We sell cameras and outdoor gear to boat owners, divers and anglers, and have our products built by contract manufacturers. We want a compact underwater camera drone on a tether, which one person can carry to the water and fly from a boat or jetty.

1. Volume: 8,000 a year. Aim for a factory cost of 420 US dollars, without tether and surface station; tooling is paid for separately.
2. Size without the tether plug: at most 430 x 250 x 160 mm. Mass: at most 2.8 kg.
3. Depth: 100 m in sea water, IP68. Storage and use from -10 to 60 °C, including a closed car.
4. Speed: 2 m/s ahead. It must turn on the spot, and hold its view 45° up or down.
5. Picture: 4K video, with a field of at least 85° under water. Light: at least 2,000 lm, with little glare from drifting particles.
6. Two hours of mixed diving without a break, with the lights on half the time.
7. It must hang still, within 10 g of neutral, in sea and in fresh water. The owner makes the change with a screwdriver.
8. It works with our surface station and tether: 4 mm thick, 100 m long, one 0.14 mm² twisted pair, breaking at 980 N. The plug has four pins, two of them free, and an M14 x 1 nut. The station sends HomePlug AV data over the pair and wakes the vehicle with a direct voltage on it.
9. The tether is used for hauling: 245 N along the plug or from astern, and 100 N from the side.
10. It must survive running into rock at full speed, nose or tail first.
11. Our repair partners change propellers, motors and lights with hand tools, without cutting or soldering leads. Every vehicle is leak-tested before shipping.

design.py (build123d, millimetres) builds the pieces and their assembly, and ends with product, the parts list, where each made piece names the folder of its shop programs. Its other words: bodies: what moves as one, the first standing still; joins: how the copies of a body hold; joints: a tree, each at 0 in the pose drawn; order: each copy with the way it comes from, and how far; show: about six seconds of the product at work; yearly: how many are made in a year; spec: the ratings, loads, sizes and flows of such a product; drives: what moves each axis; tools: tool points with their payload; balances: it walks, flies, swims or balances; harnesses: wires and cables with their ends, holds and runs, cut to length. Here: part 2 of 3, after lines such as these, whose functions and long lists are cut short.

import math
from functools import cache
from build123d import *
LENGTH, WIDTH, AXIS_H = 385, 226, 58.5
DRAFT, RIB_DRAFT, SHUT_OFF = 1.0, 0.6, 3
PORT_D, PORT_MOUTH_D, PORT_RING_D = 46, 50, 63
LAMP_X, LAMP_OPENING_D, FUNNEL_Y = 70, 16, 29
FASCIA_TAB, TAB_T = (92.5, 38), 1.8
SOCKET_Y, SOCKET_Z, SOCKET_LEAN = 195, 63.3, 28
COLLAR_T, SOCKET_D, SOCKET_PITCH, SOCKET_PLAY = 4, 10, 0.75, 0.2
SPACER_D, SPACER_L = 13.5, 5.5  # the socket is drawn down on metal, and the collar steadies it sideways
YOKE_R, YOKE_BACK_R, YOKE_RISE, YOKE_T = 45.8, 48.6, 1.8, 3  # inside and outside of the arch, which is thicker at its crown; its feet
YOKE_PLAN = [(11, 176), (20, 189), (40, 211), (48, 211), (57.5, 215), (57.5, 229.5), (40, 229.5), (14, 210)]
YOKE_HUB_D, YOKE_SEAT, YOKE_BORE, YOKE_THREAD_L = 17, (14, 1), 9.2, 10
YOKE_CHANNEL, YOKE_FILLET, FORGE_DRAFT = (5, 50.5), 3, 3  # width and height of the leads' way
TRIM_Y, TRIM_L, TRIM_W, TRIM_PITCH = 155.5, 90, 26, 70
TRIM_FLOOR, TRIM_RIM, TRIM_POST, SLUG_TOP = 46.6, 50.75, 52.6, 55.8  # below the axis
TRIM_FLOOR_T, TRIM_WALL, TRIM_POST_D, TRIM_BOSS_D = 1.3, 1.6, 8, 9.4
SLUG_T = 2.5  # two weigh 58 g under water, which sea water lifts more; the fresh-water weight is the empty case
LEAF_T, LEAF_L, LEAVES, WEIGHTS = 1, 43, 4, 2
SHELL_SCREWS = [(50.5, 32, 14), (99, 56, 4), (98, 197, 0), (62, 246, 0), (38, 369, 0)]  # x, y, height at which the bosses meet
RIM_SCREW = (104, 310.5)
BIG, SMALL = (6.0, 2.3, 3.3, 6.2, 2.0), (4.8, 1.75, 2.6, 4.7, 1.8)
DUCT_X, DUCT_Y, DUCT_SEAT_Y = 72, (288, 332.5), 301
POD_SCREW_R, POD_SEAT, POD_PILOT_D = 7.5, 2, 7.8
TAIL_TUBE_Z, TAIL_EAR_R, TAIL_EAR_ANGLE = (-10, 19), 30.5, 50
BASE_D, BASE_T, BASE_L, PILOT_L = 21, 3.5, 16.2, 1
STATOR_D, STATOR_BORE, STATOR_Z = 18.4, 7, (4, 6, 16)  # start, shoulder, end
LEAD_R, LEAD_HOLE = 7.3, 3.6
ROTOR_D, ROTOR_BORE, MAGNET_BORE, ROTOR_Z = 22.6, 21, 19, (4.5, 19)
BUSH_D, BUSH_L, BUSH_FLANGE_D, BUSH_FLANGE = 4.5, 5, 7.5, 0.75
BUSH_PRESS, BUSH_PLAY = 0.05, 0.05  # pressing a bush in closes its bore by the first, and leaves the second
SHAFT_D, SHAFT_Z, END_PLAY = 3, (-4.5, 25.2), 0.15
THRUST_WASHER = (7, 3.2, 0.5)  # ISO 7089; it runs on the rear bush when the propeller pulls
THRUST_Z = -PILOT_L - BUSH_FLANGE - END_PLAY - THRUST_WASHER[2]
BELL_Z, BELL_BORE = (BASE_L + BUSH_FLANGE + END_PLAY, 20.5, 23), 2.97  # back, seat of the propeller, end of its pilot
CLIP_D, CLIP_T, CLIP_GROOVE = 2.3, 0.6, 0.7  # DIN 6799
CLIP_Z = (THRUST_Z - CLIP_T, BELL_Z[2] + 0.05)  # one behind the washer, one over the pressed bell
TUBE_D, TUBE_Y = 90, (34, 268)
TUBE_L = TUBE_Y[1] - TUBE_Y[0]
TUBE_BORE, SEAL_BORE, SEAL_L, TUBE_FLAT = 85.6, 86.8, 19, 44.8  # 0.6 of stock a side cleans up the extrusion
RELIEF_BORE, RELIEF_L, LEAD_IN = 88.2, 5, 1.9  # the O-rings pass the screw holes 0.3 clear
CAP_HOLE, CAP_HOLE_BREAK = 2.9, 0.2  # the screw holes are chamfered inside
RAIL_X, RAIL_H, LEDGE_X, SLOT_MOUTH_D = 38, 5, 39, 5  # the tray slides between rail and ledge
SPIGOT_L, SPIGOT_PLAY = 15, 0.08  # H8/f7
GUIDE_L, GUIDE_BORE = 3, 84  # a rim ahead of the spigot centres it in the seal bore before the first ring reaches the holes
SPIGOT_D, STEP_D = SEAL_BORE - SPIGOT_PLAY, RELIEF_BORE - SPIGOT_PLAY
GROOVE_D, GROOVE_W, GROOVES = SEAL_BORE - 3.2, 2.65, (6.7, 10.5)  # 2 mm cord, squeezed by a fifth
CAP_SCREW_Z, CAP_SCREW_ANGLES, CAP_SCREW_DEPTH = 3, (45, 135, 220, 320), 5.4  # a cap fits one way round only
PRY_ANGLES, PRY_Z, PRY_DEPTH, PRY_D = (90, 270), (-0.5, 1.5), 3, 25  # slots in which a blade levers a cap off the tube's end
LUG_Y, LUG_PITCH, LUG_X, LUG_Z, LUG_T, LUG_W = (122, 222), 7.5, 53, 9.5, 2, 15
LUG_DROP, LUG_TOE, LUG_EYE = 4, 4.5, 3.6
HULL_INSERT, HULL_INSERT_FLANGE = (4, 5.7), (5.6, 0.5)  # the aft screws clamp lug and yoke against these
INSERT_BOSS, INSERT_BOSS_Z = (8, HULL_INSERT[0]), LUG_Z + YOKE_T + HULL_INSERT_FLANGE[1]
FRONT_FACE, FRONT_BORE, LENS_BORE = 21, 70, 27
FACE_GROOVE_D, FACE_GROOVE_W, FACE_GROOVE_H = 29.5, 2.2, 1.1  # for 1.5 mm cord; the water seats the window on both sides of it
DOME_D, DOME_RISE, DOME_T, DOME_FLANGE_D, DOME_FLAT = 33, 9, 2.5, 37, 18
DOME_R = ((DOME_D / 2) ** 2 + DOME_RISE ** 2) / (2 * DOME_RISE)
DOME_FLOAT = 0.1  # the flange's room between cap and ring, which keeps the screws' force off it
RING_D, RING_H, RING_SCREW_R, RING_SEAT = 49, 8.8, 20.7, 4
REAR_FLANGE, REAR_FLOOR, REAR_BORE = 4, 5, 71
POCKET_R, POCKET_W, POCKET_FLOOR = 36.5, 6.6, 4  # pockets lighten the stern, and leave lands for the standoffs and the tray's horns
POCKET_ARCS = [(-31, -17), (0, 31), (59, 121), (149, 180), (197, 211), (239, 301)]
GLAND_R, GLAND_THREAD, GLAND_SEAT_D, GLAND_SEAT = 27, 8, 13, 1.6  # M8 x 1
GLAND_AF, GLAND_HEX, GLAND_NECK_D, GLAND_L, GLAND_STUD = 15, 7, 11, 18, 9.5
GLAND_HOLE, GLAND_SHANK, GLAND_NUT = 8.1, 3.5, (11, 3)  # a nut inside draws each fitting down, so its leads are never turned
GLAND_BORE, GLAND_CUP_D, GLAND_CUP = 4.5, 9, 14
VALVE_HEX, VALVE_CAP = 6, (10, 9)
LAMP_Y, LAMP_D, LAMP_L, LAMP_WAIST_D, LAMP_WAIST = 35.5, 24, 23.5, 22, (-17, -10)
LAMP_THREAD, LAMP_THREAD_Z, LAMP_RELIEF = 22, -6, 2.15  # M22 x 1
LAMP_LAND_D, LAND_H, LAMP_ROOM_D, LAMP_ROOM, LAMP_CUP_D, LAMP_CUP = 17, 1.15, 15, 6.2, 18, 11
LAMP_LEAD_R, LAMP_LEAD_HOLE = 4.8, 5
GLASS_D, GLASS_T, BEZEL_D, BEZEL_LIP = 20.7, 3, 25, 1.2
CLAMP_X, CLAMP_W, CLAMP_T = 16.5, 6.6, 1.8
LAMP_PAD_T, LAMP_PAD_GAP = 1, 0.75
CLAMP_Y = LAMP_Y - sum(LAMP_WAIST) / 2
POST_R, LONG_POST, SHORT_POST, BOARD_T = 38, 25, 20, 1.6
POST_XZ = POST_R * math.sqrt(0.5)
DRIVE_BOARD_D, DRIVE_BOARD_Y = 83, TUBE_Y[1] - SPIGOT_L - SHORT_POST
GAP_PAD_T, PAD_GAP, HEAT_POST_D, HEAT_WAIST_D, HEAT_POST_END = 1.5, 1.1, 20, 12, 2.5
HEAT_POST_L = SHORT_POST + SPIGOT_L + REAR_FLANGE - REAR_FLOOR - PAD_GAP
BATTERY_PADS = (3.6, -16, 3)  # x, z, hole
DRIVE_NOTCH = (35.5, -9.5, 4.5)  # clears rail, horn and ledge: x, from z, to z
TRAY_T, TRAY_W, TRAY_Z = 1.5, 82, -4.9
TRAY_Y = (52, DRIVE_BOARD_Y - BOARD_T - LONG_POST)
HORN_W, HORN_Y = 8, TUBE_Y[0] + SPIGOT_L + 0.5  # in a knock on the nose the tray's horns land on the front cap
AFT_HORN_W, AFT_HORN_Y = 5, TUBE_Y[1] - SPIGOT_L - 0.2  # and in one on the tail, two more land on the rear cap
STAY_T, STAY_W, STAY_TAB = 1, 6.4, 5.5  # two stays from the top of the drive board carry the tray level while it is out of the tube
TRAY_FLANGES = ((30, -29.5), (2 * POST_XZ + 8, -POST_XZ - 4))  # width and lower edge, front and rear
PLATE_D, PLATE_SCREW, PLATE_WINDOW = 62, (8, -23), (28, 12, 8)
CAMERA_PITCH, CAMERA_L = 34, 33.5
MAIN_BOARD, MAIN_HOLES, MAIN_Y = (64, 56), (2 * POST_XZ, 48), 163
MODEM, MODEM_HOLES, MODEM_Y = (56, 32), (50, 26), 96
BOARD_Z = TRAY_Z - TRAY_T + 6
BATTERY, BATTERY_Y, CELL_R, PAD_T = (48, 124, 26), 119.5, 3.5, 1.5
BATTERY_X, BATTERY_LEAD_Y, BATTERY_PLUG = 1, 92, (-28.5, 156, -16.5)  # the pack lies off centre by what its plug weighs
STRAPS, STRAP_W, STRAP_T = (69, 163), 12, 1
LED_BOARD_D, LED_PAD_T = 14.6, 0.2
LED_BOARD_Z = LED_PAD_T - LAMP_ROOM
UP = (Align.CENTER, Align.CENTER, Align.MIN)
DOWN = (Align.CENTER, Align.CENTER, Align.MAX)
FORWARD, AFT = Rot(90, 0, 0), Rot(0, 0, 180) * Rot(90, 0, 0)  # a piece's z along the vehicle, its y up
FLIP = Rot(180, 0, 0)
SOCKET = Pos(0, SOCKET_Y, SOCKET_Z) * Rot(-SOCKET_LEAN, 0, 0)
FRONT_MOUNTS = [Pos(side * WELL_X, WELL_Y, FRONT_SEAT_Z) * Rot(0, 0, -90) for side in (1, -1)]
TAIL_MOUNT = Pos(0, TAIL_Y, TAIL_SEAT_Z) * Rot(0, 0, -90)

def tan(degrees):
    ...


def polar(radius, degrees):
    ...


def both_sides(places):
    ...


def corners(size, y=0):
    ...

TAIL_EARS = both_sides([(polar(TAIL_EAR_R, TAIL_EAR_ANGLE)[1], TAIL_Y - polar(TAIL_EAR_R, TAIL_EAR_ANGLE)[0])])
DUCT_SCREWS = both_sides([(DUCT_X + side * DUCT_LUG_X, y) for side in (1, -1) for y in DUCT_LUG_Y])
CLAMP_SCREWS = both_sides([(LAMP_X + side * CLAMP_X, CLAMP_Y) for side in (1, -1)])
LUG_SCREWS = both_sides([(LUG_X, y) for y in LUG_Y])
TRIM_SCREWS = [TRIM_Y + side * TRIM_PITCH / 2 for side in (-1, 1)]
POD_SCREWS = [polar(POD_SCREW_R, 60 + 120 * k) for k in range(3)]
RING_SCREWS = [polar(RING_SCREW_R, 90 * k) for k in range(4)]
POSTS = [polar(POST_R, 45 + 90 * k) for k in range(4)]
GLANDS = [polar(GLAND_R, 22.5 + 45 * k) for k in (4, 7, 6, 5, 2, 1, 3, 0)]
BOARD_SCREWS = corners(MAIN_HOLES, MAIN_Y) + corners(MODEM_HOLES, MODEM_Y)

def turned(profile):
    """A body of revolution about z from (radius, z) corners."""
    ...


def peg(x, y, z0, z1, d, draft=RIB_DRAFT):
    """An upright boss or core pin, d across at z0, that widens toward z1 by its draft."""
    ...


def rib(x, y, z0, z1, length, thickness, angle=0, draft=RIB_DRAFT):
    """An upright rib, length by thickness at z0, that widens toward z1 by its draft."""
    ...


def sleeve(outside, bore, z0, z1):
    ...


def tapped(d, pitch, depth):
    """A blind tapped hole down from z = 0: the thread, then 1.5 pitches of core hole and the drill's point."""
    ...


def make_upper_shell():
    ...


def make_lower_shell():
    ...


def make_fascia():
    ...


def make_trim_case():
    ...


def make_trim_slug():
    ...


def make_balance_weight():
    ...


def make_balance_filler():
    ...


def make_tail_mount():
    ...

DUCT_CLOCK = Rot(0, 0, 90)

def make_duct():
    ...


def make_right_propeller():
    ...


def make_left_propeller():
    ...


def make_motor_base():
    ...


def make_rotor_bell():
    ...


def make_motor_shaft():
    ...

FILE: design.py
def make_stator():
    """Nine wound teeth under epoxy; the leads leave through a stub that keys it to the base."""
    z0, shoulder, z1 = STATOR_Z
    with BuildPart() as stator:
        add(turned([(4.4, z0), (STATOR_D / 2 - 0.1, z0), (STATOR_D / 2, shoulder), (STATOR_D / 2, z1 - 2), (STATOR_D / 2 - 1.2, z1),
                    (STATOR_BORE / 2, z1), (STATOR_BORE / 2, shoulder), (4.4, shoulder)]))
        with PolarLocations(STATOR_D / 2, 9, 20):
            Box(3, 1.2, z1, align=UP, mode=Mode.SUBTRACT)
        with Locations((LEAD_R, 0, 1)):
            Cylinder(LEAD_HOLE / 2 - 0.1, z0 - 1, align=UP)
    return stator.part


def make_magnet_ring():
    with BuildPart() as ring:
        add(sleeve(ROTOR_BORE, MAGNET_BORE, STATOR_Z[1] - 0.5, STATOR_Z[2] - 1.5))
        with PolarLocations(ROTOR_BORE / 2, 12):
            Box(4, 1, ROTOR_Z[1], align=UP, mode=Mode.SUBTRACT)
        add(sleeve(ROTOR_D, ROTOR_BORE, *ROTOR_Z))
    return ring.part


def make_sleeve_bearing():
    """As sold, before it is pressed in."""
    bore, seat = (SHAFT_D + BUSH_PLAY + BUSH_PRESS) / 2, (BUSH_D + BUSH_PRESS) / 2
    return turned([(bore, BUSH_FLANGE - BUSH_L), (seat - 0.2, BUSH_FLANGE - BUSH_L), (seat, BUSH_FLANGE - BUSH_L + 0.3), (seat, 0),
                   (BUSH_FLANGE_D / 2, 0), (BUSH_FLANGE_D / 2, BUSH_FLANGE), (bore, BUSH_FLANGE)])


def make_shaft_clip():
    with BuildPart() as clip:
        add(sleeve(6, CLIP_D, 0, CLIP_T))
        with Locations((3, 0)):
            Box(6, 1.9, 2, mode=Mode.SUBTRACT)
    return clip.part


# ================================================================ pressure hull
LUG_HOLES = [TUBE_Y[1] - y + side * LUG_PITCH / 2 for y in LUG_Y for side in (1, -1)]
LUG_HOLE_DEPTH = 5.4
SEAL_MOUTH = [(RELIEF_BORE / 2 + 0.15, 0), (RELIEF_BORE / 2, 0.5), (RELIEF_BORE / 2, RELIEF_L), (SEAL_BORE / 2, RELIEF_L + LEAD_IN), (SEAL_BORE / 2, SEAL_L)]
SLOT_MOUTHS = [Pos(x, z, SEAL_L) * FLIP for x, z in both_sides([(LEDGE_X + 0.8, TRAY_Z - TRAY_T / 2)])]


@cache
def tube_section():
    """An extrusion with a flat for the lugs, a rail for their screws and a ledge for the tray on each side."""
    with BuildSketch() as bore:
        Circle(TUBE_BORE / 2)
        for x, z0, z1 in ((RAIL_X, TRAY_Z + 0.4, RAIL_H / 2), (LEDGE_X, TRAY_Z - TRAY_T - 1.9, TRAY_Z - TRAY_T - 0.4)):
            with Locations(*both_sides([(x + 5, (z0 + z1) / 2)])):
                RectangleRounded(10, z1 - z0, 0.6, mode=Mode.SUBTRACT)
    with BuildSketch() as section:
        Circle(TUBE_D / 2)
        Rectangle(2 * TUBE_FLAT, 2 * TUBE_D, mode=Mode.INTERSECT)
        add(bore.sketch, mode=Mode.SUBTRACT)
    return section.sketch


def radial(angle, radius, z):
    """A place on a cylinder, with its z pointing outward."""
    return Rot(0, 0, angle) * Pos(radius, 0, z) * Rot(0, 90, 0)


def make_pressure_tube():
    """Its z runs forward from the rear end."""
    with BuildPart() as tube:
        extrude(tube_section(), amount=TUBE_L)
        seat = turned([(0, 0), *SEAL_MOUTH, (0, SEAL_L)])
        add([seat, Pos(0, 0, TUBE_L) * FLIP * seat], mode=Mode.SUBTRACT)
        with Locations(*(radial(a, RELIEF_BORE / 2, z) for a in CAP_SCREW_ANGLES for z in (CAP_SCREW_Z, TUBE_L - CAP_SCREW_Z))):
            Cylinder(CAP_HOLE / 2, 4, mode=Mode.SUBTRACT)
            Cone(CAP_HOLE / 2 + 2 * CAP_HOLE_BREAK, CAP_HOLE / 2, 2 * CAP_HOLE_BREAK, mode=Mode.SUBTRACT)
        with Locations(*SLOT_MOUTHS):
            Cone(0, SLOT_MOUTH_D / 2, SLOT_MOUTH_D / 2, align=DOWN, mode=Mode.SUBTRACT)
        add([radial(a, TUBE_FLAT, z) * tapped(2.5, 0.45, LUG_HOLE_DEPTH) for a in (0, 180) for z in LUG_HOLES], mode=Mode.SUBTRACT)
    return tube.part


GUIDE_Z = -SPIGOT_L - GUIDE_L
GUIDE = [(GUIDE_BORE / 2 + 0.4, GUIDE_Z), (GUIDE_BORE / 2, GUIDE_Z + 0.8), (GUIDE_BORE / 2, -SPIGOT_L)]
SPIGOT = [(SPIGOT_D / 2 - 0.3, GUIDE_Z), (SPIGOT_D / 2, GUIDE_Z + 0.5), (SPIGOT_D / 2, -RELIEF_L), (STEP_D / 2, 0.4 - RELIEF_L), (STEP_D / 2, 0),
          (TUBE_D / 2 - 0.15, 0), (TUBE_D / 2, 0.15)]
FRONT_NOSE = [(RING_D / 2 - 0.3, FRONT_FACE), (RING_D / 2, FRONT_FACE - 0.3), (RING_D / 2, 16.5), (41, 9.5), (TUBE_D / 2, 4.5)]
FRONT_HOLLOW = [*GUIDE, (FRONT_BORE / 2 + 0.4, -SPIGOT_L), (FRONT_BORE / 2, 0.4 - SPIGOT_L), (FRONT_BORE / 2, 5), (18, 13), (LENS_BORE / 2, 13), (LENS_BORE / 2, FRONT_FACE)]
REAR_HOLLOW = [*GUIDE, (REAR_BORE / 2, -SPIGOT_L), (REAR_BORE / 2, REAR_FLANGE - REAR_FLOOR)]
POST_HOLE_DEPTH = 6.5
PRY_R = (TUBE_D + PRY_D) / 2 - PRY_DEPTH


def cap(profile):
    """A cap along z outward from the tube's end, with two ring grooves, four radial screws outside them, and two pry slots."""
    with BuildPart() as body:
        add(turned(profile))
        add([sleeve(TUBE_D, GROOVE_D, -z - GROOVE_W, -z) for z in GROOVES], mode=Mode.SUBTRACT)
        add([radial(a, STEP_D / 2, -CAP_SCREW_Z) * tapped(2.5, 0.45, CAP_SCREW_DEPTH) for a in CAP_SCREW_ANGLES], mode=Mode.SUBTRACT)
        add([peg(*polar(PRY_R, a), *PRY_Z, PRY_D, 0) for a in PRY_ANGLES], mode=Mode.SUBTRACT)
    return body.part


RING_HOLE_DEPTH = 5.4


def make_front_cap():
    with BuildPart() as front:
        add(cap([*SPIGOT, *FRONT_NOSE[::-1], *FRONT_HOLLOW[::-1]]))
        add(sleeve(FACE_GROOVE_D + 2 * FACE_GROOVE_W, FACE_GROOVE_D, FRONT_FACE - FACE_GROOVE_H, FRONT_FACE), mode=Mode.SUBTRACT)
        add([Pos(x, y, FRONT_FACE) * tapped(2, 0.4, RING_HOLE_DEPTH) for x, y in RING_SCREWS], mode=Mode.SUBTRACT)
    return front.part


def make_rear_cap():
    with BuildPart() as rear:
        add(cap([*SPIGOT, (TUBE_D / 2, REAR_FLANGE - 1), (TUBE_D / 2 - 1, REAR_FLANGE), (0, REAR_FLANGE), (0, REAR_FLANGE - REAR_FLOOR), *REAR_HOLLOW[::-1]]))
        with BuildSketch(Plane.XY.offset(-SPIGOT_L)):
            for start, end in POCKET_ARCS:
                SlotArc(Edge.make_circle(POCKET_R, start_angle=start, end_angle=end), POCKET_W)
        extrude(amount=SPIGOT_L + REAR_FLANGE - POCKET_FLOOR, mode=Mode.SUBTRACT)
        with Locations(*((x, y, REAR_FLANGE) for x, y in GLANDS)):
            CounterBoreHole(GLAND_HOLE / 2, GLAND_SEAT_D / 2, GLAND_SEAT)
        add([Pos(x, y, -SPIGOT_L) * FLIP * tapped(2.5, 0.45, POST_HOLE_DEPTH) for x, y in POSTS], mode=Mode.SUBTRACT)
    return rear.part


def dome_lens(wall=0):
    """The port from outside, or from inside; its flange stands on z = 0."""
    radius, centre = DOME_R - wall, DOME_T + DOME_RISE - DOME_R
    edge = LENS_BORE / 2 - 0.1 if wall else DOME_D / 2
    foot = (edge, centre + math.sqrt(radius ** 2 - edge ** 2))
    flange = [(LENS_BORE / 2, 0)] if wall else [(DOME_FLANGE_D / 2, 0), (DOME_FLANGE_D / 2 - 0.05, DOME_T)]
    with BuildPart() as body:
        with BuildSketch(Plane.XZ):
            with BuildLine():
                Polyline((0, centre + radius), (0, 0), *flange, foot)
                TangentArc((0, centre + radius), foot, tangent=(1, 0))
            make_face()
        revolve(axis=Axis.Z)
    return body.part


def make_dome_window():
    """A flat on the flange takes the gate."""
    with BuildPart() as window:
        add(dome_lens())
        split(bisect_by=Plane.YZ.offset(DOME_FLAT), keep=Keep.BOTTOM)
        add(dome_lens(DOME_T), mode=Mode.SUBTRACT)
    return window.part


RING_STEP = DOME_FLOAT + DOME_T
RING_HOLLOW = [(DOME_FLANGE_D / 2 + 0.45, 0), (DOME_FLANGE_D / 2 + 0.15, 0.3), (DOME_FLANGE_D / 2 + 0.15, RING_STEP), (DOME_D / 2 + 0.2, RING_STEP)]
RING_CONE = [(PORT_D / 2, RING_H), (DOME_D / 2 + 0.2, RING_STEP + 1.8)]


def make_port_ring():
    """It is screwed down onto the cap, metal to metal; only the O-ring presses the window against its lip."""
    with BuildPart() as ring:
        add(turned([(RING_D / 2, 0), (RING_D / 2, RING_H - 0.5), (RING_D / 2 - 0.5, RING_H), *RING_CONE, *RING_HOLLOW[::-1]]))
        with Locations(*((x, y, RING_H) for x, y in RING_SCREWS)):
            CounterBoreHole(1.15, 2.1, RING_H - RING_SEAT)
    return ring.part


STUD_OUTLINE = [(GLAND_THREAD / 2 - 0.7, -GLAND_STUD), (GLAND_THREAD / 2, 0.7 - GLAND_STUD), (GLAND_THREAD / 2, 0)]


def hex_chamfer(height):
    return [(GLAND_AF / 2 - 0.2, height), (GLAND_AF / 2 + 1.4, height - 1)]


def fitting(height):
    """An M8 x 1 stud under a hexagon that covers its O-ring."""
    with BuildPart() as body:
        with BuildSketch():
            RegularPolygon(GLAND_AF / 2, 6, major_radius=False)
        extrude(amount=height)
        add(turned([*hex_chamfer(height), (GLAND_AF, height)]), mode=Mode.SUBTRACT)
        add(turned([(0, -GLAND_STUD), *STUD_OUTLINE, (0, 0)]))
    return body.part


def make_feed_through():
    with BuildPart() as gland:
        add(fitting(GLAND_HEX))
        Cylinder(GLAND_NECK_D / 2, GLAND_L, align=UP)
        chamfer(gland.edges().sort_by(Axis.Z)[-1], 0.4)
        with Locations((0, 0, GLAND_L)):
            CounterBoreHole(GLAND_BORE / 2, GLAND_CUP_D / 2, GLAND_CUP)
    return gland.part


def make_vent_plug():
    """A sprung poppet under its cap lets a failing cell's gas out; the water holds it shut."""
    with BuildPart() as valve:
        add(fitting(VALVE_HEX))
        Cylinder(VALVE_CAP[0] / 2, VALVE_CAP[1], align=UP)
        with Locations((0, 0, VALVE_CAP[1])), PolarLocations(2.8, 4):
            Hole(1, 2)
    return valve.part


def make_depth_sensor():
    with BuildPart() as sensor:
        add(fitting(GLAND_HEX))
        with Locations((0, 0, GLAND_HEX)):
            Hole(1.6, 2)
    return sensor.part


def make_potting(bundle):
    """Epoxy poured round the leads in a feed-through. Each is bared and tinned solid for 4 mm inside it, so no water creeps along the strands."""
    step = GLAND_L - GLAND_CUP
    return turned([(bundle / 2, step), (GLAND_CUP_D / 2 - 0.02, step), (GLAND_CUP_D / 2 - 0.02, GLAND_L), (bundle / 2, GLAND_L)])


def make_tube_lug():
    """An angle: its origin is on the tube's flat, between its two screws."""
    reach = LUG_X - TUBE_FLAT
    with BuildPart() as lug:
        with BuildSketch(Plane.XZ) as side:
            Polygon((0, -LUG_DROP), (LUG_T, -LUG_DROP), (LUG_T, LUG_Z - LUG_T), (reach + LUG_TOE, LUG_Z - LUG_T), (reach + LUG_TOE, LUG_Z), (0, LUG_Z), align=None)
            fillet(side.vertices().sort_by_distance((0, LUG_Z, 0))[0], 2 * LUG_T)
            fillet(side.vertices().sort_by_distance((LUG_T, LUG_Z - LUG_T, 0))[0], LUG_T)
        extrude(amount=LUG_W / 2, both=True)
        fillet([*lug.edges().filter_by(Axis.X).group_by(Axis.Z)[0], *lug.edges().filter_by(Axis.Z).group_by(Axis.X)[-1]], 3)
        with Locations((reach, 0, LUG_Z)):
            Hole(LUG_EYE / 2)
        with Locations(Plane.YZ), GridLocations(LUG_PITCH, 1, 2, 1):
            Hole(1.4)
    return lug.part


def under_yoke():
    """The room round the tube, and a channel that lets the socket's leads out ahead."""
    width, height = YOKE_CHANNEL
    with BuildPart() as body:
        with BuildSketch(Plane.XZ.offset(-SOCKET_Y)) as section:
            Circle(YOKE_R)
            Rectangle(WIDTH, 2 * LUG_Z)
            fillet(section.vertices().group_by(Axis.Y)[-1], YOKE_FILLET)
        extrude(amount=TUBE_D, both=True)
        add(rib(0, SOCKET_Y - 20, height, YOKE_R - 1, 26, width, 90, 2 * FORGE_DRAFT))
        fillet(body.edges().filter_by(Axis.Y).group_by(Axis.Z)[-1], YOKE_FILLET / 2)
    return body.part


def yoke_outline():
    with BuildPart() as body:
        with BuildSketch(Plane.XY.offset(LUG_Z)) as plan:
            Polygon(*YOKE_PLAN, *((-x, y) for x, y in YOKE_PLAN[::-1]), align=None)
            fillet(plan.vertices(), YOKE_FILLET + 1)
        extrude(amount=SOCKET_Z - LUG_Z + 1)
        draft(body.faces().sort_by(Axis.Z)[1:-1], Plane.XY.offset(LUG_Z), FORGE_DRAFT)
    return body.part


@cache
def yoke_forging():
    """An arch on two feet, with a hub under the socket that runs out aft in a ramp; it is drawn in the vehicle's frame."""
    with BuildPart() as body:
        with BuildSketch(Plane.XZ.offset(-SOCKET_Y)) as section:
            with Locations((0, YOKE_RISE)):
                Circle(YOKE_BACK_R)
            Rectangle(WIDTH, 2 * (LUG_Z + YOKE_T))
            fillet(section.vertices().group_by(Axis.Y)[-1], YOKE_FILLET)
        extrude(amount=TUBE_D, both=True)
        with BuildPart() as hub:
            with BuildSketch(Plane(SOCKET).offset(YOKE_SEAT[1] - SPACER_L)), Locations((0, YOKE_HUB_D)):
                SlotCenterToCenter(2 * YOKE_HUB_D, YOKE_HUB_D, rotation=90)
            extrude(amount=-25, taper=-FORGE_DRAFT - 1)
            fillet(hub.faces().sort_by(SOCKET.z_axis)[-1].edges(), YOKE_FILLET / 2)
        fillet(body.edges(Select.NEW), YOKE_FILLET)
        add(yoke_outline(), mode=Mode.INTERSECT)
        add(under_yoke(), mode=Mode.SUBTRACT)
    return body.part


def make_tether_yoke():
    with BuildPart() as yoke:
        add(yoke_forging())
        with Locations(SOCKET):
            CounterBoreHole(YOKE_BORE / 2, YOKE_SEAT[0] / 2, SPACER_L, 30)
            Hole(SOCKET_D / 2, SPACER_L + YOKE_THREAD_L)  # M10 x 0.75
        with Locations(*LUG_SCREWS[2:]):
            Hole(LUG_EYE / 2)
    return yoke.part


# ================================================================ lamps
LAMP_NOSE = [(LAMP_LAND_D / 2, 0), (LAMP_LAND_D / 2, -LAND_H), (LAMP_THREAD / 2 - 0.6, -LAND_H), (LAMP_THREAD / 2, -LAND_H - 0.6)]
LAMP_SHOULDER = LAMP_THREAD_Z - LAMP_RELIEF


def make_lamp_body():
    with BuildPart() as body:
        add(turned([(0, -LAMP_L), (LAMP_D / 2 - 0.5, -LAMP_L), (LAMP_D / 2, 0.5 - LAMP_L), (LAMP_D / 2, LAMP_SHOULDER), (LAMP_THREAD / 2, LAMP_SHOULDER), *LAMP_NOSE[::-1], (0, 0)]))
        add([sleeve(2 * LAMP_D, LAMP_WAIST_D, *LAMP_WAIST), sleeve(2 * LAMP_D, LAMP_THREAD - 1.6, LAMP_SHOULDER, LAMP_THREAD_Z)], mode=Mode.SUBTRACT)
        Hole(LAMP_ROOM_D / 2, LAMP_ROOM)
        with Locations(Pos(0, 0, -LAMP_L) * FLIP):
            Hole(LAMP_CUP_D / 2, LAMP_CUP)
        with Locations((0, LAMP_LEAD_R)):
            Hole(LAMP_LEAD_HOLE / 2)
    return body.part


BEZEL_Z = (LAMP_THREAD_Z - 0.5, -0.2, GLASS_T + BEZEL_LIP)  # back, end of the thread, front


def make_lamp_bezel():
    back, thread, front = BEZEL_Z
    core = LAMP_THREAD / 2 - 0.5
    return turned([(LAMP_THREAD / 2, back), (BEZEL_D / 2, back), (BEZEL_D / 2, front - 0.5), (BEZEL_D / 2 - 0.5, front), (LAMP_OPENING_D / 2, front),
                   (LAMP_OPENING_D / 2, GLASS_T), (core, GLASS_T), (core, thread), (LAMP_THREAD / 2, thread)])


def make_lamp_glass():
    with BuildPart() as glass:
        Cylinder(GLASS_D / 2, GLASS_T, align=UP)
        chamfer(glass.edges().filter_by(GeomType.CIRCLE), 0.3)
    return glass.part


def make_reflector():
    """It stands on the board, with a notch over the solder joints."""
    z0, r = LED_BOARD_Z + BOARD_T, LAMP_ROOM_D / 2 - 0.1
    with BuildPart() as reflector:
        add(turned([(4.4, z0), (r, z0), (r, -0.1), (r - 0.3, -0.1), (4.4, z0 + 2.2)]))
        with Locations((0, LAMP_LEAD_R, z0)):
            Box(6, 6, 1.7, align=UP, mode=Mode.SUBTRACT)
    return reflector.part


def make_led_board():
    with BuildPart() as board:
        Cylinder(LED_BOARD_D / 2, BOARD_T, align=UP)
    return board.part


def make_led_pad():
    """It insulates the board's back from the lamp's body, and is notched round the leads."""
    with BuildPart() as pad:
        with BuildSketch():
            Circle(LED_BOARD_D / 2)
            with Locations((0, LED_BOARD_D / 2)):
                SlotCenterToCenter(LED_BOARD_D - 2 * LAMP_LEAD_R, LAMP_LEAD_HOLE - 1, rotation=90, mode=Mode.SUBTRACT)
        extrude(amount=LED_PAD_T)
    return pad.part


def make_lamp_potting():
    with BuildPart() as resin:
        with Locations((0, 0, -LAMP_L)):
            Cylinder(LAMP_CUP_D / 2 - 0.02, LAMP_CUP, align=UP)
        with Locations((0, LAMP_LEAD_R, LAMP_CUP - LAMP_L)):
            Cylinder(LAMP_LEAD_HOLE / 2 - 0.02, LAMP_L - LAMP_CUP - LAMP_ROOM - 2.5, align=UP)
            Hole(1.45)
    return resin.part


CLAMP_EAR_Z = 8


def clamp_arch(wall, width):
    """The clamp is drawn with its crown up and the lamp's axis along y."""
    r = LAMP_WAIST_D / 2 + LAMP_PAD_GAP + wall
    with BuildPart() as body:
        with BuildSketch(Plane.XZ):
            with BuildLine():
                ThreePointArc((r, 0), (0, r), (-r, 0))
                Polyline((-r, 0), (-r - 0.2, -CLAMP_EAR_Z), (r + 0.2, -CLAMP_EAR_Z), (r, 0))
            make_face()
        extrude(amount=width / 2, both=True)
    return body.part


def make_lamp_clamp():
    with BuildPart() as clamp:
        add(clamp_arch(CLAMP_T, 2 * CLAMP_W))
        add(rib(0, 0, -CLAMP_EAR_Z, LAMP_D, 2 * LAMP_D, CLAMP_W, 0, -SHUT_OFF), mode=Mode.INTERSECT)
        with BuildSketch(Plane.XY.offset(-CLAMP_EAR_Z)):
            SlotOverall(2 * CLAMP_X + CLAMP_W, CLAMP_W - 0.4)
            with GridLocations(2 * CLAMP_X, 1, 2, 1):
                Circle(SMALL[2] / 2, mode=Mode.SUBTRACT)
        extrude(amount=SMALL[4])
        add(clamp_arch(0, 2 * CLAMP_W), mode=Mode.SUBTRACT)
    return clamp.part


def make_lamp_pad():
    """A rubber strip under the clamp's crown presses the lamp into its saddle."""
    with BuildPart() as pad:
        with BuildSketch(Plane.XZ.rotated((0, 0, -120))), Locations((LAMP_WAIST_D / 2 + LAMP_PAD_GAP - LAMP_PAD_T / 2, sum(LAMP_WAIST) / 2)):
            Rectangle(LAMP_PAD_T, 4)
        revolve(axis=Axis.Z, revolution_arc=60)
    return pad.part


# ================================================================ equipment in the tube
TRAY_FLOOR = TRAY_Z - TRAY_T
STRAP_SLOTS = [(BATTERY_X + side * (BATTERY[0] + STRAP_T) / 2, y) for y in STRAPS for side in (1, -1)]
TRAY_SHOULDER, CLINCH_HOLE = 5, 4.2
TRAY_WINDOWS, TRAY_WINDOW_W = [(80, 112), (119, 150)], 38
TRAY_NOTCH = (34, 12)  # deck and rear flange are open round the battery's lead
AFT_HORN = [(TRAY_W / 2, TRAY_Y[1] - TRAY_SHOULDER), (TRAY_W / 2, AFT_HORN_Y), (TRAY_W / 2 - AFT_HORN_W, AFT_HORN_Y),
            (TRAY_W / 2 - AFT_HORN_W, DRIVE_BOARD_Y - 5), (TRAY_W / 2 - HORN_W, TRAY_Y[1] + TRAY_SHOULDER), (TRAY_W / 2 - HORN_W, TRAY_Y[1] - TRAY_SHOULDER)]


def make_tray():
    """A deck with a flange down and two horns at each end, drawn in the vehicle's frame."""
    y0, y1 = TRAY_Y
    (front_w, front_z), (rear_w, rear_z) = TRAY_FLANGES
    with BuildPart() as tray:
        with BuildSketch(Plane.YZ) as side:
            Polygon((y0, front_z), (y0 + TRAY_T, front_z), (y0 + TRAY_T, TRAY_FLOOR), (y1 - TRAY_T, TRAY_FLOOR), (y1 - TRAY_T, rear_z), (y1, rear_z), (y1, TRAY_Z), (y0, TRAY_Z), align=None)
            fillet(side.vertices().filter_by(lambda v: abs(v.Y - TRAY_FLOOR) < 0.01), TRAY_T)
            fillet(side.vertices().group_by(Axis.Y)[-1], 2 * TRAY_T)
        extrude(amount=TRAY_W / 2, both=True)
        with Locations(*both_sides([((TRAY_W - HORN_W) / 2, y, TRAY_Z) for y in (HORN_Y + TRAY_SHOULDER, y1)])):
            Box(HORN_W, 2 * TRAY_SHOULDER, TUBE_D, align=DOWN, mode=Mode.SUBTRACT)
            Box(HORN_W, 2 * TRAY_SHOULDER, TRAY_T, align=DOWN)
        with BuildSketch(Plane.XY.offset(TRAY_FLOOR)):
            Polygon(*AFT_HORN, align=None)
            mirror(about=Plane.YZ)
        extrude(amount=TRAY_T)
        with BuildSketch():
            for x0, x1, y in ((front_w / 2, TRAY_W / 2 - HORN_W, y0), (rear_w / 2, TRAY_W / 2 - HORN_W, y1)):
                with Locations(*both_sides([((x0 + x1) / 2, y)])):
                    RectangleRounded(x1 - x0, 2 * TRAY_SHOULDER, 1)
            with Locations((0, y1)):
                RectangleRounded(TRAY_NOTCH[0], 2 * TRAY_NOTCH[1], 3)
            for front, back in TRAY_WINDOWS:
                with Locations((0, (front + back) / 2)):
                    RectangleRounded(TRAY_WINDOW_W, back - front, 4)
            with Locations(*STRAP_SLOTS):
                SlotOverall(STRAP_W + 4, 3, rotation=90)
            with Locations(*BOARD_SCREWS):
                Circle(CLINCH_HOLE / 2)  # for M2.5 clinch standoffs
        extrude(amount=-TUBE_D, mode=Mode.SUBTRACT)
        fillet(tray.edges().filter_by(Axis.Y).filter_by(lambda e: e.center().Z < front_z + 0.1), 4)
        fillet(tray.edges().filter_by(Axis.Z).filter_by(lambda e: abs(e.center().X) > TRAY_W / 2 - 0.1), 1)
        with BuildSketch(Plane.XZ.offset(-y1)), Locations(*POSTS[2:]):
            Circle(1.5)
        extrude(amount=TRAY_T, mode=Mode.SUBTRACT)
        with BuildSketch(Plane.XZ.offset(-y0)), Locations(*both_sides([PLATE_SCREW])):
            Circle(CLINCH_HOLE / 2)  # for M2.5 clinch nuts
        extrude(amount=-TRAY_T, mode=Mode.SUBTRACT)
    return tray.part


STAY_FOOT = (MAIN_Y + MAIN_HOLES[1] / 2, BOARD_Z + BOARD_T)  # y and z of its seat on the main board
STAY_RUN, STAY_RISE = DRIVE_BOARD_Y - BOARD_T - STAY_FOOT[0], POST_XZ - STAY_FOOT[1]
STAY_SLOPE = math.degrees(math.atan2(STAY_RISE - STAY_TAB, STAY_RUN - STAY_TAB))
STAY_HOLE, STAY_SLOT = 2.8, 0.8

def make_tray_stay():
    """Its origin is under its slotted foot."""
    end, low, high = STAY_W / 2 + STAY_SLOT / 2, STAY_T * tan(STAY_SLOPE / 2), STAY_T * tan(45 - STAY_SLOPE / 2)
    outside = [(STAY_TAB, 0), (STAY_RUN, STAY_RISE - STAY_TAB)]
    inside = [(STAY_RUN - STAY_T, STAY_RISE - STAY_TAB + high), (STAY_TAB - low, STAY_T)]
    with BuildPart() as stay:
        with BuildSketch(Plane.YZ) as side:
            Polygon((-end, 0), *outside, (STAY_RUN, STAY_RISE + end), (STAY_RUN - STAY_T, STAY_RISE + end), *inside, (-end, STAY_T), align=None)
            for bends, radius in ((outside, 2 * STAY_T), (inside, STAY_T)):
                fillet([side.vertices().sort_by_distance((*bend, 0))[0] for bend in bends], radius)
        extrude(amount=STAY_W / 2, both=True)
        fillet([*stay.edges().filter_by(Axis.Z).group_by(Axis.Y)[0], *stay.edges().filter_by(Axis.Y).group_by(Axis.Z)[-1]], 3)
        with BuildSketch():
            SlotCenterToCenter(STAY_SLOT, STAY_HOLE, rotation=90)
        with BuildSketch(Plane.XZ.offset(-STAY_RUN)), Locations((0, STAY_RISE)):
            Circle(STAY_HOLE / 2)
        extrude(amount=STAY_T, mode=Mode.SUBTRACT)
    return stay.part


CAMERA_SCREWS = corners((CAMERA_PITCH, CAMERA_PITCH))
PLATE_HOLES = [(CAMERA_SCREWS, 2.4), (both_sides([PLATE_SCREW]), 3)]


def make_camera_plate():
    with BuildPart() as plate:
        with BuildSketch():
            Circle(PLATE_D / 2)
            for places, d in PLATE_HOLES:
                with Locations(*places):
                    Circle(d / 2, mode=Mode.SUBTRACT)
            with Locations((0, PLATE_WINDOW[2])):
                RectangleRounded(*PLATE_WINDOW[:2], 3, mode=Mode.SUBTRACT)
        extrude(amount=TRAY_T)
    return plate.part


CAMERA_SOCKETS = [(-6, PLATE_WINDOW[2], 1), (7, PLATE_WINDOW[2], 1)]


def make_camera():
    """Encoder and sensor boards on four tapped posts, behind an M12 x 0.5 lens in a focusing motor.

    The pupil lies 4 behind the lens's front, at the dome's centre, so that rays cross the dome square and the 95 degree field holds
    under water. There the dome shows the scene 55 to 65 mm away.
    """
    with BuildPart() as camera:
        with Locations((0, 0, 6), (0, 0, 11)):
            Box(CAMERA_PITCH + 4, CAMERA_PITCH + 4, BOARD_T, align=UP)
        with Locations(*CAMERA_SCREWS):
            Cylinder(1.9, 12, align=UP)
            Cylinder(1, 5.5, align=UP, mode=Mode.SUBTRACT)
        with Locations(*CAMERA_SOCKETS):
            Box(10, 5.5, 5, align=UP)
        with Locations((0, 0, 12)):
            Box(18, 18, 12, align=UP)
        add(turned([(0, 24), (6, 24), (6, 28), (8.5, 29), (8.5, CAMERA_L), (7, CAMERA_L), (4, CAMERA_L - 1.2), (2.5, CAMERA_L - 0.7), (0, CAMERA_L - 0.4)]))
    return camera.part


def make_drive_board():
    """Its top faces forward; the sockets for the feed-throughs are on its back."""
    x, z0, z1 = DRIVE_NOTCH
    with BuildPart() as board:
        with BuildSketch():
            Circle(DRIVE_BOARD_D / 2)
            with Locations(*both_sides([(x + 5, (z0 + z1) / 2)])):
                RectangleRounded(10, z1 - z0, 1, mode=Mode.SUBTRACT)
            with Locations(*POSTS):
                Circle(1.35, mode=Mode.SUBTRACT)
            with Locations(*both_sides([BATTERY_PADS[:2]])):
                Circle(BATTERY_PADS[2] / 2, mode=Mode.SUBTRACT)
        extrude(amount=BOARD_T)
    return board.part


def make_heat_post():
    """It leads the drives' heat from the back of their board into the rear cap, and so into the water."""
    with BuildPart() as post:
        Cylinder(HEAT_POST_D / 2, HEAT_POST_L, align=UP)
        chamfer(post.edges().filter_by(GeomType.CIRCLE), 0.5)
        add(sleeve(2 * HEAT_POST_D, HEAT_WAIST_D, HEAT_POST_END, HEAT_POST_L - HEAT_POST_END), mode=Mode.SUBTRACT)
    return post.part


def make_gap_pad():
    with BuildPart() as pad:
        Cylinder(HEAT_POST_D / 2 - 0.5, GAP_PAD_T, align=DOWN)
    return pad.part


def make_main_board():
    with BuildPart() as board:
        with BuildSketch():
            RectangleRounded(*MAIN_BOARD, 2)
            with Locations(*corners(MAIN_HOLES)):
                Circle(1.35, mode=Mode.SUBTRACT)
        extrude(amount=BOARD_T)
    return board.part


MODEM_SOCKETS = [(7, -10, BOARD_T + 5), (-16, 10, BOARD_T + 5)]


def make_modem():
    with BuildPart() as modem:
        Box(*MODEM, BOARD_T, align=UP)
        with Locations(*corners(MODEM_HOLES)):
            Hole(1.4)
        with Locations(*MODEM_SOCKETS):
            Box(10, 5.5, 5, align=DOWN)
        with Locations((-12, 0, BOARD_T)):
            Box(12, 12, 1.2, align=UP)
        with Locations((18, 0, BOARD_T)):
            Box(9, 9, 6, align=UP)
    return modem.part


def make_battery():
    with BuildPart() as battery:
        Box(*BATTERY, align=DOWN)
        fillet(battery.edges().filter_by(Axis.Y), CELL_R)
    return battery.part


def make_battery_pad():
    """It folds down over the pack's front end, and keeps the camera plate's screws off the pouch."""
    with BuildPart() as pad:
        Box(BATTERY[0] - 0.2, BATTERY[1] + 2 * PAD_T, PAD_T, align=DOWN)
        with Locations((0, -(BATTERY[1] + PAD_T) / 2)):
            Box(BATTERY[0] - 0.2, PAD_T, BATTERY[2], align=DOWN)
    return pad.part


def make_battery_strap():
    height = TRAY_T + PAD_T + BATTERY[2]
    with BuildPart() as strap:
        for more, mode in ((STRAP_T, Mode.ADD), (0, Mode.SUBTRACT)):
            with BuildSketch(Plane.XZ) as loop:
                with Locations((0, -height / 2)):
                    Rectangle(BATTERY[0] + 2 * more, height + 2 * more)
                fillet(loop.vertices().group_by(Axis.Y)[0], CELL_R + more)
                fillet(loop.vertices().group_by(Axis.Y)[-1], 1 + more)
            extrude(amount=STRAP_W / 2, both=True, mode=mode)
    return strap.part


# ================================================================ tether connector and standard parts
SOCKET_L, SOCKET_TAIL, PLUG_RIGID, PLUG_L = 16, 13, 60, 84
PLUG_AF, PLUG_FLATS = 14, (34, 49)


def make_tether_socket():
    """M10 x 0.75 into the yoke, M14 x 1 for the plug's nut."""
    with BuildPart() as socket:
        Cylinder(SOCKET_D / 2, SOCKET_TAIL, align=DOWN)
        with BuildSketch():
            RegularPolygon(7.5, 6, major_radius=False, rotation=30)
            Circle(8.3, mode=Mode.INTERSECT)
        extrude(amount=11)
        Cylinder(7, SOCKET_L, align=UP)
        with Locations((0, 0, SOCKET_L)):
            Hole(5, 8)
        chamfer(socket.edges().group_by(Axis.Z)[-1], 0.4)
    return socket.part


SPACER_BORE = SOCKET_D + SOCKET_PLAY / 2


def make_socket_spacer():
    return sleeve(SPACER_D, SPACER_BORE, -SPACER_L, 0)


def make_fitting_nut():
    with BuildPart() as nut:
        with BuildSketch():
            RegularPolygon(GLAND_NUT[0] / 2, 6, major_radius=False)
            Circle(GLAND_THREAD / 2, mode=Mode.SUBTRACT)
        extrude(amount=-GLAND_NUT[1])
    return nut.part


def make_hull_insert():
    (d, length), (flange_d, flange) = HULL_INSERT, HULL_INSERT_FLANGE
    return turned([(1.5, flange - length), (d / 2, flange - length), (d / 2, 0), (flange_d / 2, 0), (flange_d / 2, flange), (1.5, flange)])


def make_tether_plug():
    """Nose, coupling nut, neck, body with spanner flats, and moulded strain relief."""
    with BuildPart() as plug:
        add(turned([(0, SOCKET_L - 8), (4.95, SOCKET_L - 8), (4.95, SOCKET_L), (7, SOCKET_L), (7, 11.6), (7.8, 11.6), (8.3, 12.1), (8.3, 16), (7.9, 16.4), (8.3, 16.8),
                    (8.3, 25), (6, 28.5), (6, 33), (7.8, 35), (7.8, 49), (9, 50.5), (9, PLUG_RIGID), (3.3, 69), (3, PLUG_L), (0, PLUG_L)]))
        with BuildSketch(Plane.XY.offset(PLUG_FLATS[0])):
            Circle(PLUG_AF)
            RegularPolygon(PLUG_AF / 2, 6, major_radius=False, mode=Mode.SUBTRACT)
        extrude(amount=PLUG_FLATS[1] - PLUG_FLATS[0], mode=Mode.SUBTRACT)
    return plug.part


def make_screw(d, length, head, height, key=None):
    """With a hexagon socket for that key, or else a cross recess."""
    with BuildPart() as screw:
        Cylinder(head / 2, height, align=UP)
        fillet(screw.edges().sort_by(Axis.Z)[-1], height / (10 if key else 3))
        Cylinder(d / 2, length, align=DOWN)
        with BuildSketch(Plane.XY.offset(height)):
            if key:
                RegularPolygon(key / 2, 6, major_radius=False)
            else:
                Rectangle(d, d / 4)
                Rectangle(d / 4, d)
        extrude(amount=-height / 2, mode=Mode.SUBTRACT)
    return screw.part


def make_washer(outside, bore, thickness):
    return sleeve(outside, bore, 0, thickness)


def make_o_ring(bore, cord):
    with BuildPart() as ring:
        Torus((bore + cord) / 2, cord / 2)
    return ring.part


def make_clinch_nut():
    return turned([(1.25, -0.9), (CLINCH_HOLE / 2, -0.9), (CLINCH_HOLE / 2, 0), (3.15, 0), (3.15, 1.5), (1.25, 1.5)])


def make_standoff(length):
    """M2.5, male below z = 0 and female at the top."""
    with BuildPart() as post:
        with BuildSketch():
            RegularPolygon(2.25, 6, major_radius=False)
        extrude(amount=length)
        Cylinder(1.25, 5, align=DOWN)
        with Locations((0, 0, length)):
            Hole(1.25, 6)
    return post.part


# ================================================================ places
VEHICLE = Pos(0, 0, AXIS_H)
BELLY = VEHICLE * Rot(0, 180, 0)
STACKS = [BELLY * Pos(0, y, TRIM_FLOOR) * Rot(0, 0, turn) for y, turn in zip(TRIM_SCREWS, (180, 0))]
DUCTS = [Pos(side * DUCT_X, DUCT_SEAT_Y) * FORWARD for side in (-1, 1)]
MOUNTS = [VEHICLE * place for place in (*FRONT_MOUNTS, *(duct * DUCT_CLOCK for duct in DUCTS), TAIL_MOUNT)]
MOTORS = [mount * FLIP for mount in MOUNTS]
THRUSTERS = ["front left", "front right", "rear right", "rear left", "tail"]
PROPELLERS = ["Right propeller-1", "Left propeller-1", "Right propeller-2", "Left propeller-2", "Right propeller-3"]
FRONT_CAP, REAR_CAP = VEHICLE * Pos(0, TUBE_Y[0]) * FORWARD, VEHICLE * Pos(0, TUBE_Y[1]) * AFT
PORTS = [REAR_CAP * Pos(x, y, REAR_FLANGE) * Rot(0, 0, 30) for x, y in GLANDS]
LAMPS = [VEHICLE * Pos(side * LAMP_X, LAMP_Y) * FORWARD for side in (1, -1)]
LUGS = [VEHICLE * Pos(0, y) * Rot(0, 0, turn) * Pos(TUBE_FLAT, 0) for y in LUG_Y for turn in (0, 180)]
DRIVE_BOARD = VEHICLE * Pos(0, DRIVE_BOARD_Y) * FORWARD
PLATE = VEHICLE * Pos(0, TRAY_Y[0]) * FORWARD
CAMERA = PLATE * Pos(0, 0, TRAY_T)
STAYS = [VEHICLE * Pos(side * POST_XZ, *STAY_FOOT) for side in (1, -1)]
MODEM_PLACE = VEHICLE * Pos(0, MODEM_Y, BOARD_Z)
BATTERY_PLACE = VEHICLE * Pos(BATTERY_X, BATTERY_Y, TRAY_FLOOR - PAD_T)


def from_below(x, y, z):
    return VEHICLE * Pos(x, y, z) * FLIP


if __name__ == "__main__":
    big_screw, small_screw = make_screw(2.9, 9.5, 5.5, 2.4), make_screw(2.2, 6.5, 4.2, 1.8)
    m2_screw, ring_screw = make_screw(2, 5, 3.8, 2, 1.5), make_screw(2, 8, 3.8, 2, 1.5)
    m25_screw, lug_screw, stay_screw = (make_screw(2.5, length, 5, 2.1) for length in (5, 6, 8))
    duct, right_propeller, left_propeller = make_duct(), make_right_propeller(), make_left_propeller()
    base, bell, shaft, stator, magnets = make_motor_base(), make_rotor_bell(), make_motor_shaft(), make_stator(), make_magnet_ring()
    bearing, clip, lug, gland = make_sleeve_bearing(), make_shaft_clip(), make_tube_lug(), make_feed_through()
    cap_ring, gland_ring, lamp_ring = make_o_ring((GROOVE_D + SEAL_BORE) / 2 - 2, 2), make_o_ring(8, 2), make_o_ring(LAMP_LAND_D, 1.5)
    lamp_body, bezel, glass, reflector = make_lamp_body(), make_lamp_bezel(), make_lamp_glass(), make_reflector()
    led_board, lamp_potting, clamp, lamp_pad = make_led_board(), make_lamp_potting(), make_lamp_clamp(), make_lamp_pad()
    loom_potting, lead_potting = make_potting(4.2), make_potting(3.5)
    long_post, short_post, strap = make_standoff(LONG_POST), make_standoff(SHORT_POST), make_battery_strap()
    clinch_post, insert = sleeve(CLINCH_HOLE, 2.5, 0, BOARD_Z - TRAY_FLOOR), sleeve(4, 3, -4, 0)
    trim_screw, yoke_screw, clinch_nut = make_screw(3, 6, 5.6, 2.4), make_screw(3, 10, 5.6, 2.4), make_clinch_nut()
    thrust_washer, led_pad, stay, hull_insert = make_washer(*THRUST_WASHER), make_led_pad(), make_tray_stay(), make_hull_insert()
    slug, weight, filler, gland_nut = make_trim_slug(), make_balance_weight(), make_balance_filler(), make_fitting_nut()

    assembly = Compound(children=[
        VEHICLE * make_upper_shell(),  # Upper shell-1
        BELLY * make_lower_shell(),  # Lower shell-1
        VEHICLE * make_fascia(),  # Fascia-1
        *[from_below(x, y, z - BIG[4]) * big_screw for x, y, z in both_sides(SHELL_SCREWS)],  # Shell screw
        *[from_below(x, y, -SMALL[4]) * small_screw for x, y in both_sides([RIM_SCREW])],  # Rim screw
        *[from_below(x, y, -TAB_T) * small_screw for x, y in both_sides([FASCIA_TAB])],  # Fascia screw
        BELLY * make_trim_case(),  # Trim case-1
        *[BELLY * Pos(0, TRIM_Y, SLUG_TOP - k * SLUG_T) * slug for k in (1, 2)],  # Trim slug
        *[stack * Pos(0, 0, k * LEAF_T) * filler for k in range(LEAVES - WEIGHTS) for stack in STACKS],  # Balance filler
        *[stack * Pos(0, 0, k * LEAF_T) * weight for k in range(LEAVES - WEIGHTS, LEAVES) for stack in STACKS],  # Balance weight
        *[BELLY * Pos(0, y, TRIM_POST) * insert for y in TRIM_SCREWS],  # Trim insert
        *[BELLY * Pos(0, y, TRIM_POST + TRIM_WALL) * trim_screw for y in TRIM_SCREWS],  # Trim screw
        VEHICLE * SOCKET * make_tether_socket(),  # Tether socket-1
        VEHICLE * SOCKET * make_socket_spacer(),  # Socket spacer-1
        VEHICLE * make_tether_yoke(),  # Tether yoke-1
        VEHICLE * SOCKET * make_tether_plug(),  # Tether plug-1

        VEHICLE * TAIL_MOUNT * make_tail_mount(),  # Tail mount-1
        *[from_below(x, y, TAIL_TUBE_Z[1] - SMALL[4]) * small_screw for x, y in TAIL_EARS],  # Tail screw
        *[VEHICLE * place * duct for place in DUCTS],  # Duct
        *[from_below(x, y, -SMALL[4]) * small_screw for x, y in DUCT_SCREWS],  # Duct screw
        *[motor * base for motor in MOTORS],  # Motor base
        *[motor * stator for motor in MOTORS],  # Motor stator
        *[motor * end * bearing for motor in MOTORS for end in (Pos(0, 0, BASE_L), Pos(0, 0, -PILOT_L) * FLIP)],  # Sleeve bearing
        *[motor * shaft for motor in MOTORS],  # Motor shaft
        *[motor * bell for motor in MOTORS],  # Rotor bell
        *[motor * magnets for motor in MOTORS],  # Motor rotor
        *[motor * Pos(0, 0, THRUST_Z) * thrust_washer for motor in MOTORS],  # Thrust washer
        *[motor * Pos(0, 0, z) * clip for motor in MOTORS for z in CLIP_Z],  # Shaft clip
        *[mount * Pos(x, y, POD_SEAT) * m2_screw for mount in MOUNTS for x, y in POD_SCREWS],  # Motor screw
        *[motor * Pos(0, 0, BELL_Z[1]) * right_propeller for motor in MOTORS[::2]],  # Right propeller
        *[motor * Pos(0, 0, BELL_Z[1]) * left_propeller for motor in MOTORS[1::2]],  # Left propeller
        *[motor * Pos(x, y, BELL_Z[1] + POD_SEAT) * m2_screw for motor in MOTORS for x, y in POD_SCREWS],  # Hub screw

        VEHICLE * Pos(0, TUBE_Y[1]) * FORWARD * make_pressure_tube(),  # Pressure tube-1
        *[place * lug for place in LUGS],  # Tube lug
        *[place * Pos(LUG_T, side * LUG_PITCH / 2) * Rot(0, 90, 0) * lug_screw for place in LUGS for side in (1, -1)],  # Lug screw
        *[from_below(x, y, LUG_Z - LUG_T) * big_screw for x, y in LUG_SCREWS[:2]],  # Hull screw
        *[from_below(x, y, INSERT_BOSS_Z) * hull_insert for x, y in LUG_SCREWS[2:]],  # Hull insert
        *[from_below(x, y, LUG_Z - LUG_T) * yoke_screw for x, y in LUG_SCREWS[2:]],  # Yoke screw
        FRONT_CAP * make_front_cap(),  # Front cap-1
        REAR_CAP * make_rear_cap(),  # Rear cap-1
        *[end * Pos(0, 0, -z - GROOVE_W / 2) * cap_ring for end in (FRONT_CAP, REAR_CAP) for z in GROOVES],  # Cap O-ring
        *[end * radial(a, TUBE_D / 2, -CAP_SCREW_Z) * m25_screw for end in (FRONT_CAP, REAR_CAP) for a in CAP_SCREW_ANGLES],  # Cap screw
        FRONT_CAP * Pos(0, 0, FRONT_FACE + (DOME_FLOAT - FACE_GROOVE_H) / 2) * make_o_ring(FACE_GROOVE_D, 1.5),  # Window O-ring-1
        FRONT_CAP * Pos(0, 0, FRONT_FACE + DOME_FLOAT) * make_dome_window(),  # Dome window-1
        FRONT_CAP * Pos(0, 0, FRONT_FACE) * make_port_ring(),  # Port ring-1
        *[FRONT_CAP * Pos(x, y, FRONT_FACE + RING_SEAT) * ring_screw for x, y in RING_SCREWS],  # Port screw
        *[port * Pos(0, 0, -GLAND_SEAT / 2) * gland_ring for port in PORTS],  # Fitting O-ring
        *[port * gland for port in PORTS[:6]],  # Feed-through
        *[port * loom_potting for port in PORTS[:2]],  # Loom potting
        *[port * lead_potting for port in PORTS[2:5]],  # Lead potting
        PORTS[5] * make_potting(3.8),  # Tether potting-1
        PORTS[6] * make_depth_sensor(),  # Depth sensor-1
        PORTS[7] * make_vent_plug(),  # Vent plug-1
        *[port * Pos(0, 0, -REAR_FLOOR) * gland_nut for port in PORTS],  # Fitting nut

        *[lamp * lamp_body for lamp in LAMPS],  # Lamp body
        *[lamp * Pos(0, 0, -LAMP_ROOM) * led_pad for lamp in LAMPS],  # LED pad
        *[lamp * Pos(0, 0, LED_BOARD_Z) * led_board for lamp in LAMPS],  # LED board
        *[lamp * reflector for lamp in LAMPS],  # Reflector
        *[lamp * Pos(0, 0, -LAND_H / 2) * lamp_ring for lamp in LAMPS],  # Lamp O-ring
        *[lamp * glass for lamp in LAMPS],  # Lamp glass
        *[lamp * bezel for lamp in LAMPS],  # Lamp bezel
        *[lamp * lamp_potting for lamp in LAMPS],  # Lamp potting
        *[from_below(side * LAMP_X, CLAMP_Y, 0) * clamp for side in (1, -1)],  # Lamp clamp
        *[lamp * lamp_pad for lamp in LAMPS],  # Lamp pad
        *[from_below(x, y, CLAMP_EAR_Z - SMALL[4]) * small_screw for x, y in CLAMP_SCREWS],  # Clamp screw

        *[REAR_CAP * Pos(x, y, -SPIGOT_L) * FLIP * short_post for x, y in POSTS],  # Short standoff
        DRIVE_BOARD * Pos(0, 0, -PAD_GAP - HEAT_POST_L) * make_heat_post(),  # Heat post-1
        DRIVE_BOARD * make_gap_pad(),  # Thermal pad-1
        DRIVE_BOARD * make_drive_board(),  # Drive board-1
        *[DRIVE_BOARD * Pos(x, y, BOARD_T) * long_post for x, y in POSTS[2:]],  # Long standoff
        VEHICLE * make_tray(),  # Tray-1
        *[DRIVE_BOARD * Pos(x, y, BOARD_T + LONG_POST + TRAY_T) * m25_screw for x, y in POSTS[2:]],  # Tray screw
        *[VEHICLE * Pos(x, y, TRAY_FLOOR) * clinch_post for x, y in BOARD_SCREWS],  # Clinch standoff
        *[PLATE * Pos(x, y, -TRAY_T) * FLIP * clinch_nut for x, y in both_sides([PLATE_SCREW])],  # Clinch nut
        VEHICLE * Pos(0, MAIN_Y, BOARD_Z) * make_main_board(),  # Main board-1
        MODEM_PLACE * make_modem(),  # Modem-1
        *[VEHICLE * Pos(x, y, BOARD_Z + BOARD_T) * m25_screw for x, y in BOARD_SCREWS if y < STAY_FOOT[0]],  # Board screw
        *[place * stay for place in STAYS],  # Tray stay
        *[place * end * Pos(0, 0, STAY_T) * stay_screw for end in (Pos(0, STAY_RUN, STAY_RISE) * FORWARD, Pos()) for place in STAYS],  # Stay screw
        VEHICLE * Pos(BATTERY_X, BATTERY_Y, TRAY_FLOOR) * make_battery_pad(),  # Battery pad-1
        BATTERY_PLACE * make_battery(),  # Battery-1
        *[VEHICLE * Pos(BATTERY_X, y, TRAY_Z) * strap for y in STRAPS],  # Battery strap
        PLATE * make_camera_plate(),  # Camera plate-1
        *[CAMERA * Pos(x, y) * m25_screw for x, y in both_sides([PLATE_SCREW])],  # Plate screw
        CAMERA * make_camera(),  # Camera-1
        *[PLATE * Pos(x, y) * FLIP * m2_screw for x, y in CAMERA_SCREWS],  # Camera screw
    ])


# ================================================================ product
def at(place, x=0, y=0, z=0):
    return [round(v, 3) for v in (place * Pos(x, y, z)).position]


def way(place, x=0, y=0, z=1):
    return [round(v, 4) for v in (place * Pos(x, y, z)).position - place.position]


def copies(name, first, last=None):
    return [f"{name}-{k}" for k in (range(first, last + 1) if last else range(1, first + 1))]


def put(names, direction=None, travel=None, **more):
    return {"put": [names] if isinstance(names, str) else names, **({"from": direction, "travel": travel} if direction else {}), **more}


def thread(d, pitch, place, z0, z1, male=False):
    return {"male": male, "d": d, "pitch": pitch, "from": at(place, z=z0), "to": at(place, z=z1)}


def made(name, material, finish, **more):
    return {name: {"folder": name.lower().replace(" ", "_").replace("-", "_"), "material": material, "finish": finish, **more}}


def stainless(size, *names, finish="stainless steel"):
    return {name: {"bought": size, "material": "stainless steel 316", "finish": finish} for name in names}


ABOVE_IT, BELOW_IT, AHEAD, ASTERN = [0, 0, 1], [0, 0, -1], [0, -1, 0], [0, 1, 0]
YELLOW, BLACK, ANODISED, ALLOY, SHEET = "#f8d000 plastic", "black plastic", "black anodised", "aluminium 6061-T6", "aluminium 5052-H32"
STUD = [thread(GLAND_THREAD, 1, Pos(), -GLAND_SHANK, -GLAND_STUD, True)]  # the water presses the fitting onto its seat
EPOXY = {"bought": "marine epoxy potting resin", "material": "epoxy resin", "finish": "white plastic"}

pieces = {
    **made("Upper shell", "ASA", YELLOW), **made("Lower shell", "ASA", YELLOW), **made("Fascia", "ASA", "#28282c plastic"),
    **made("Trim case", "ASA", YELLOW), **made("Trim slug", "stainless steel 316", "stainless steel"),
    **made("Balance weight", "stainless steel 316", "stainless steel"), **made("Balance filler", "ABS", BLACK),
    **made("Tether yoke", ALLOY, ANODISED, threads=[thread(SOCKET_D, SOCKET_PITCH, SOCKET, -SPACER_L, -SPACER_L - YOKE_THREAD_L)]),
    **made("Socket spacer", ALLOY, ANODISED), **made("Tray stay", SHEET, "aluminium"),
    **made("Tail mount", "ASA", YELLOW), **made("Duct", "PC-ABS", BLACK), **made("Lamp clamp", "PC-ABS", BLACK),
    **made("Right propeller", "PC", BLACK), **made("Left propeller", "PC", BLACK), **made("Dome window", "PC", "clear"),
    **made("Motor base", ALLOY, ANODISED), **made("Rotor bell", ALLOY, ANODISED), **made("Motor shaft", "stainless steel 316", "stainless steel"),
    **made("Pressure tube", ALLOY, ANODISED), **made("Front cap", ALLOY, ANODISED), **made("Port ring", ALLOY, ANODISED),
    **made("Rear cap", ALLOY, ANODISED), **made("Feed-through", ALLOY, ANODISED, threads=STUD),
    **made("Lamp body", ALLOY, ANODISED, threads=[thread(LAMP_THREAD, 1, Pos(), -LAND_H, LAMP_THREAD_Z, True)]),
    **made("Lamp bezel", ALLOY, ANODISED, threads=[thread(LAMP_THREAD, 1, Pos(), *BEZEL_Z[:2])]),
    **made("Tube lug", SHEET, ANODISED), **made("Tray", SHEET, "aluminium"), **made("Camera plate", SHEET, ANODISED),
    **made("Heat post", ALLOY, "aluminium"), **made("Drive board", "FR4", BLACK), **made("Main board", "FR4", BLACK), **made("LED board", "FR4", "white plastic"),
    "Motor stator": {"bought": "frameless sensorless brushless motor 1808, 9 teeth and 12 magnets, 11.1 V 35 W, 600 rpm/V, epoxy potted", "finish": "copper", "grams": 11},
    "Motor rotor": {"bought": "frameless sensorless brushless motor 1808, 9 teeth and 12 magnets, 11.1 V 35 W, 600 rpm/V, epoxy potted", "finish": "black paint", "grams": 9},
    "Sleeve bearing": {"bought": "flanged polymer plain bearing 3 x 4.5 x 5, bore 3.05 once pressed in, water lubricated", "material": "acetal (POM)", "finish": "beige plastic"},
    "Battery": {"bought": "LiPo battery 3S 11.1 V 5 Ah 55.5 Wh, with 30 A protection board, balancer and thermistor", "finish": "#2050a0 plastic", "grams": 330},
    "Thermal pad": {"bought": "soft thermal pad 19 x 1.5, 6 W/mK, self-adhesive", "material": "silicone", "finish": "grey rubber"},
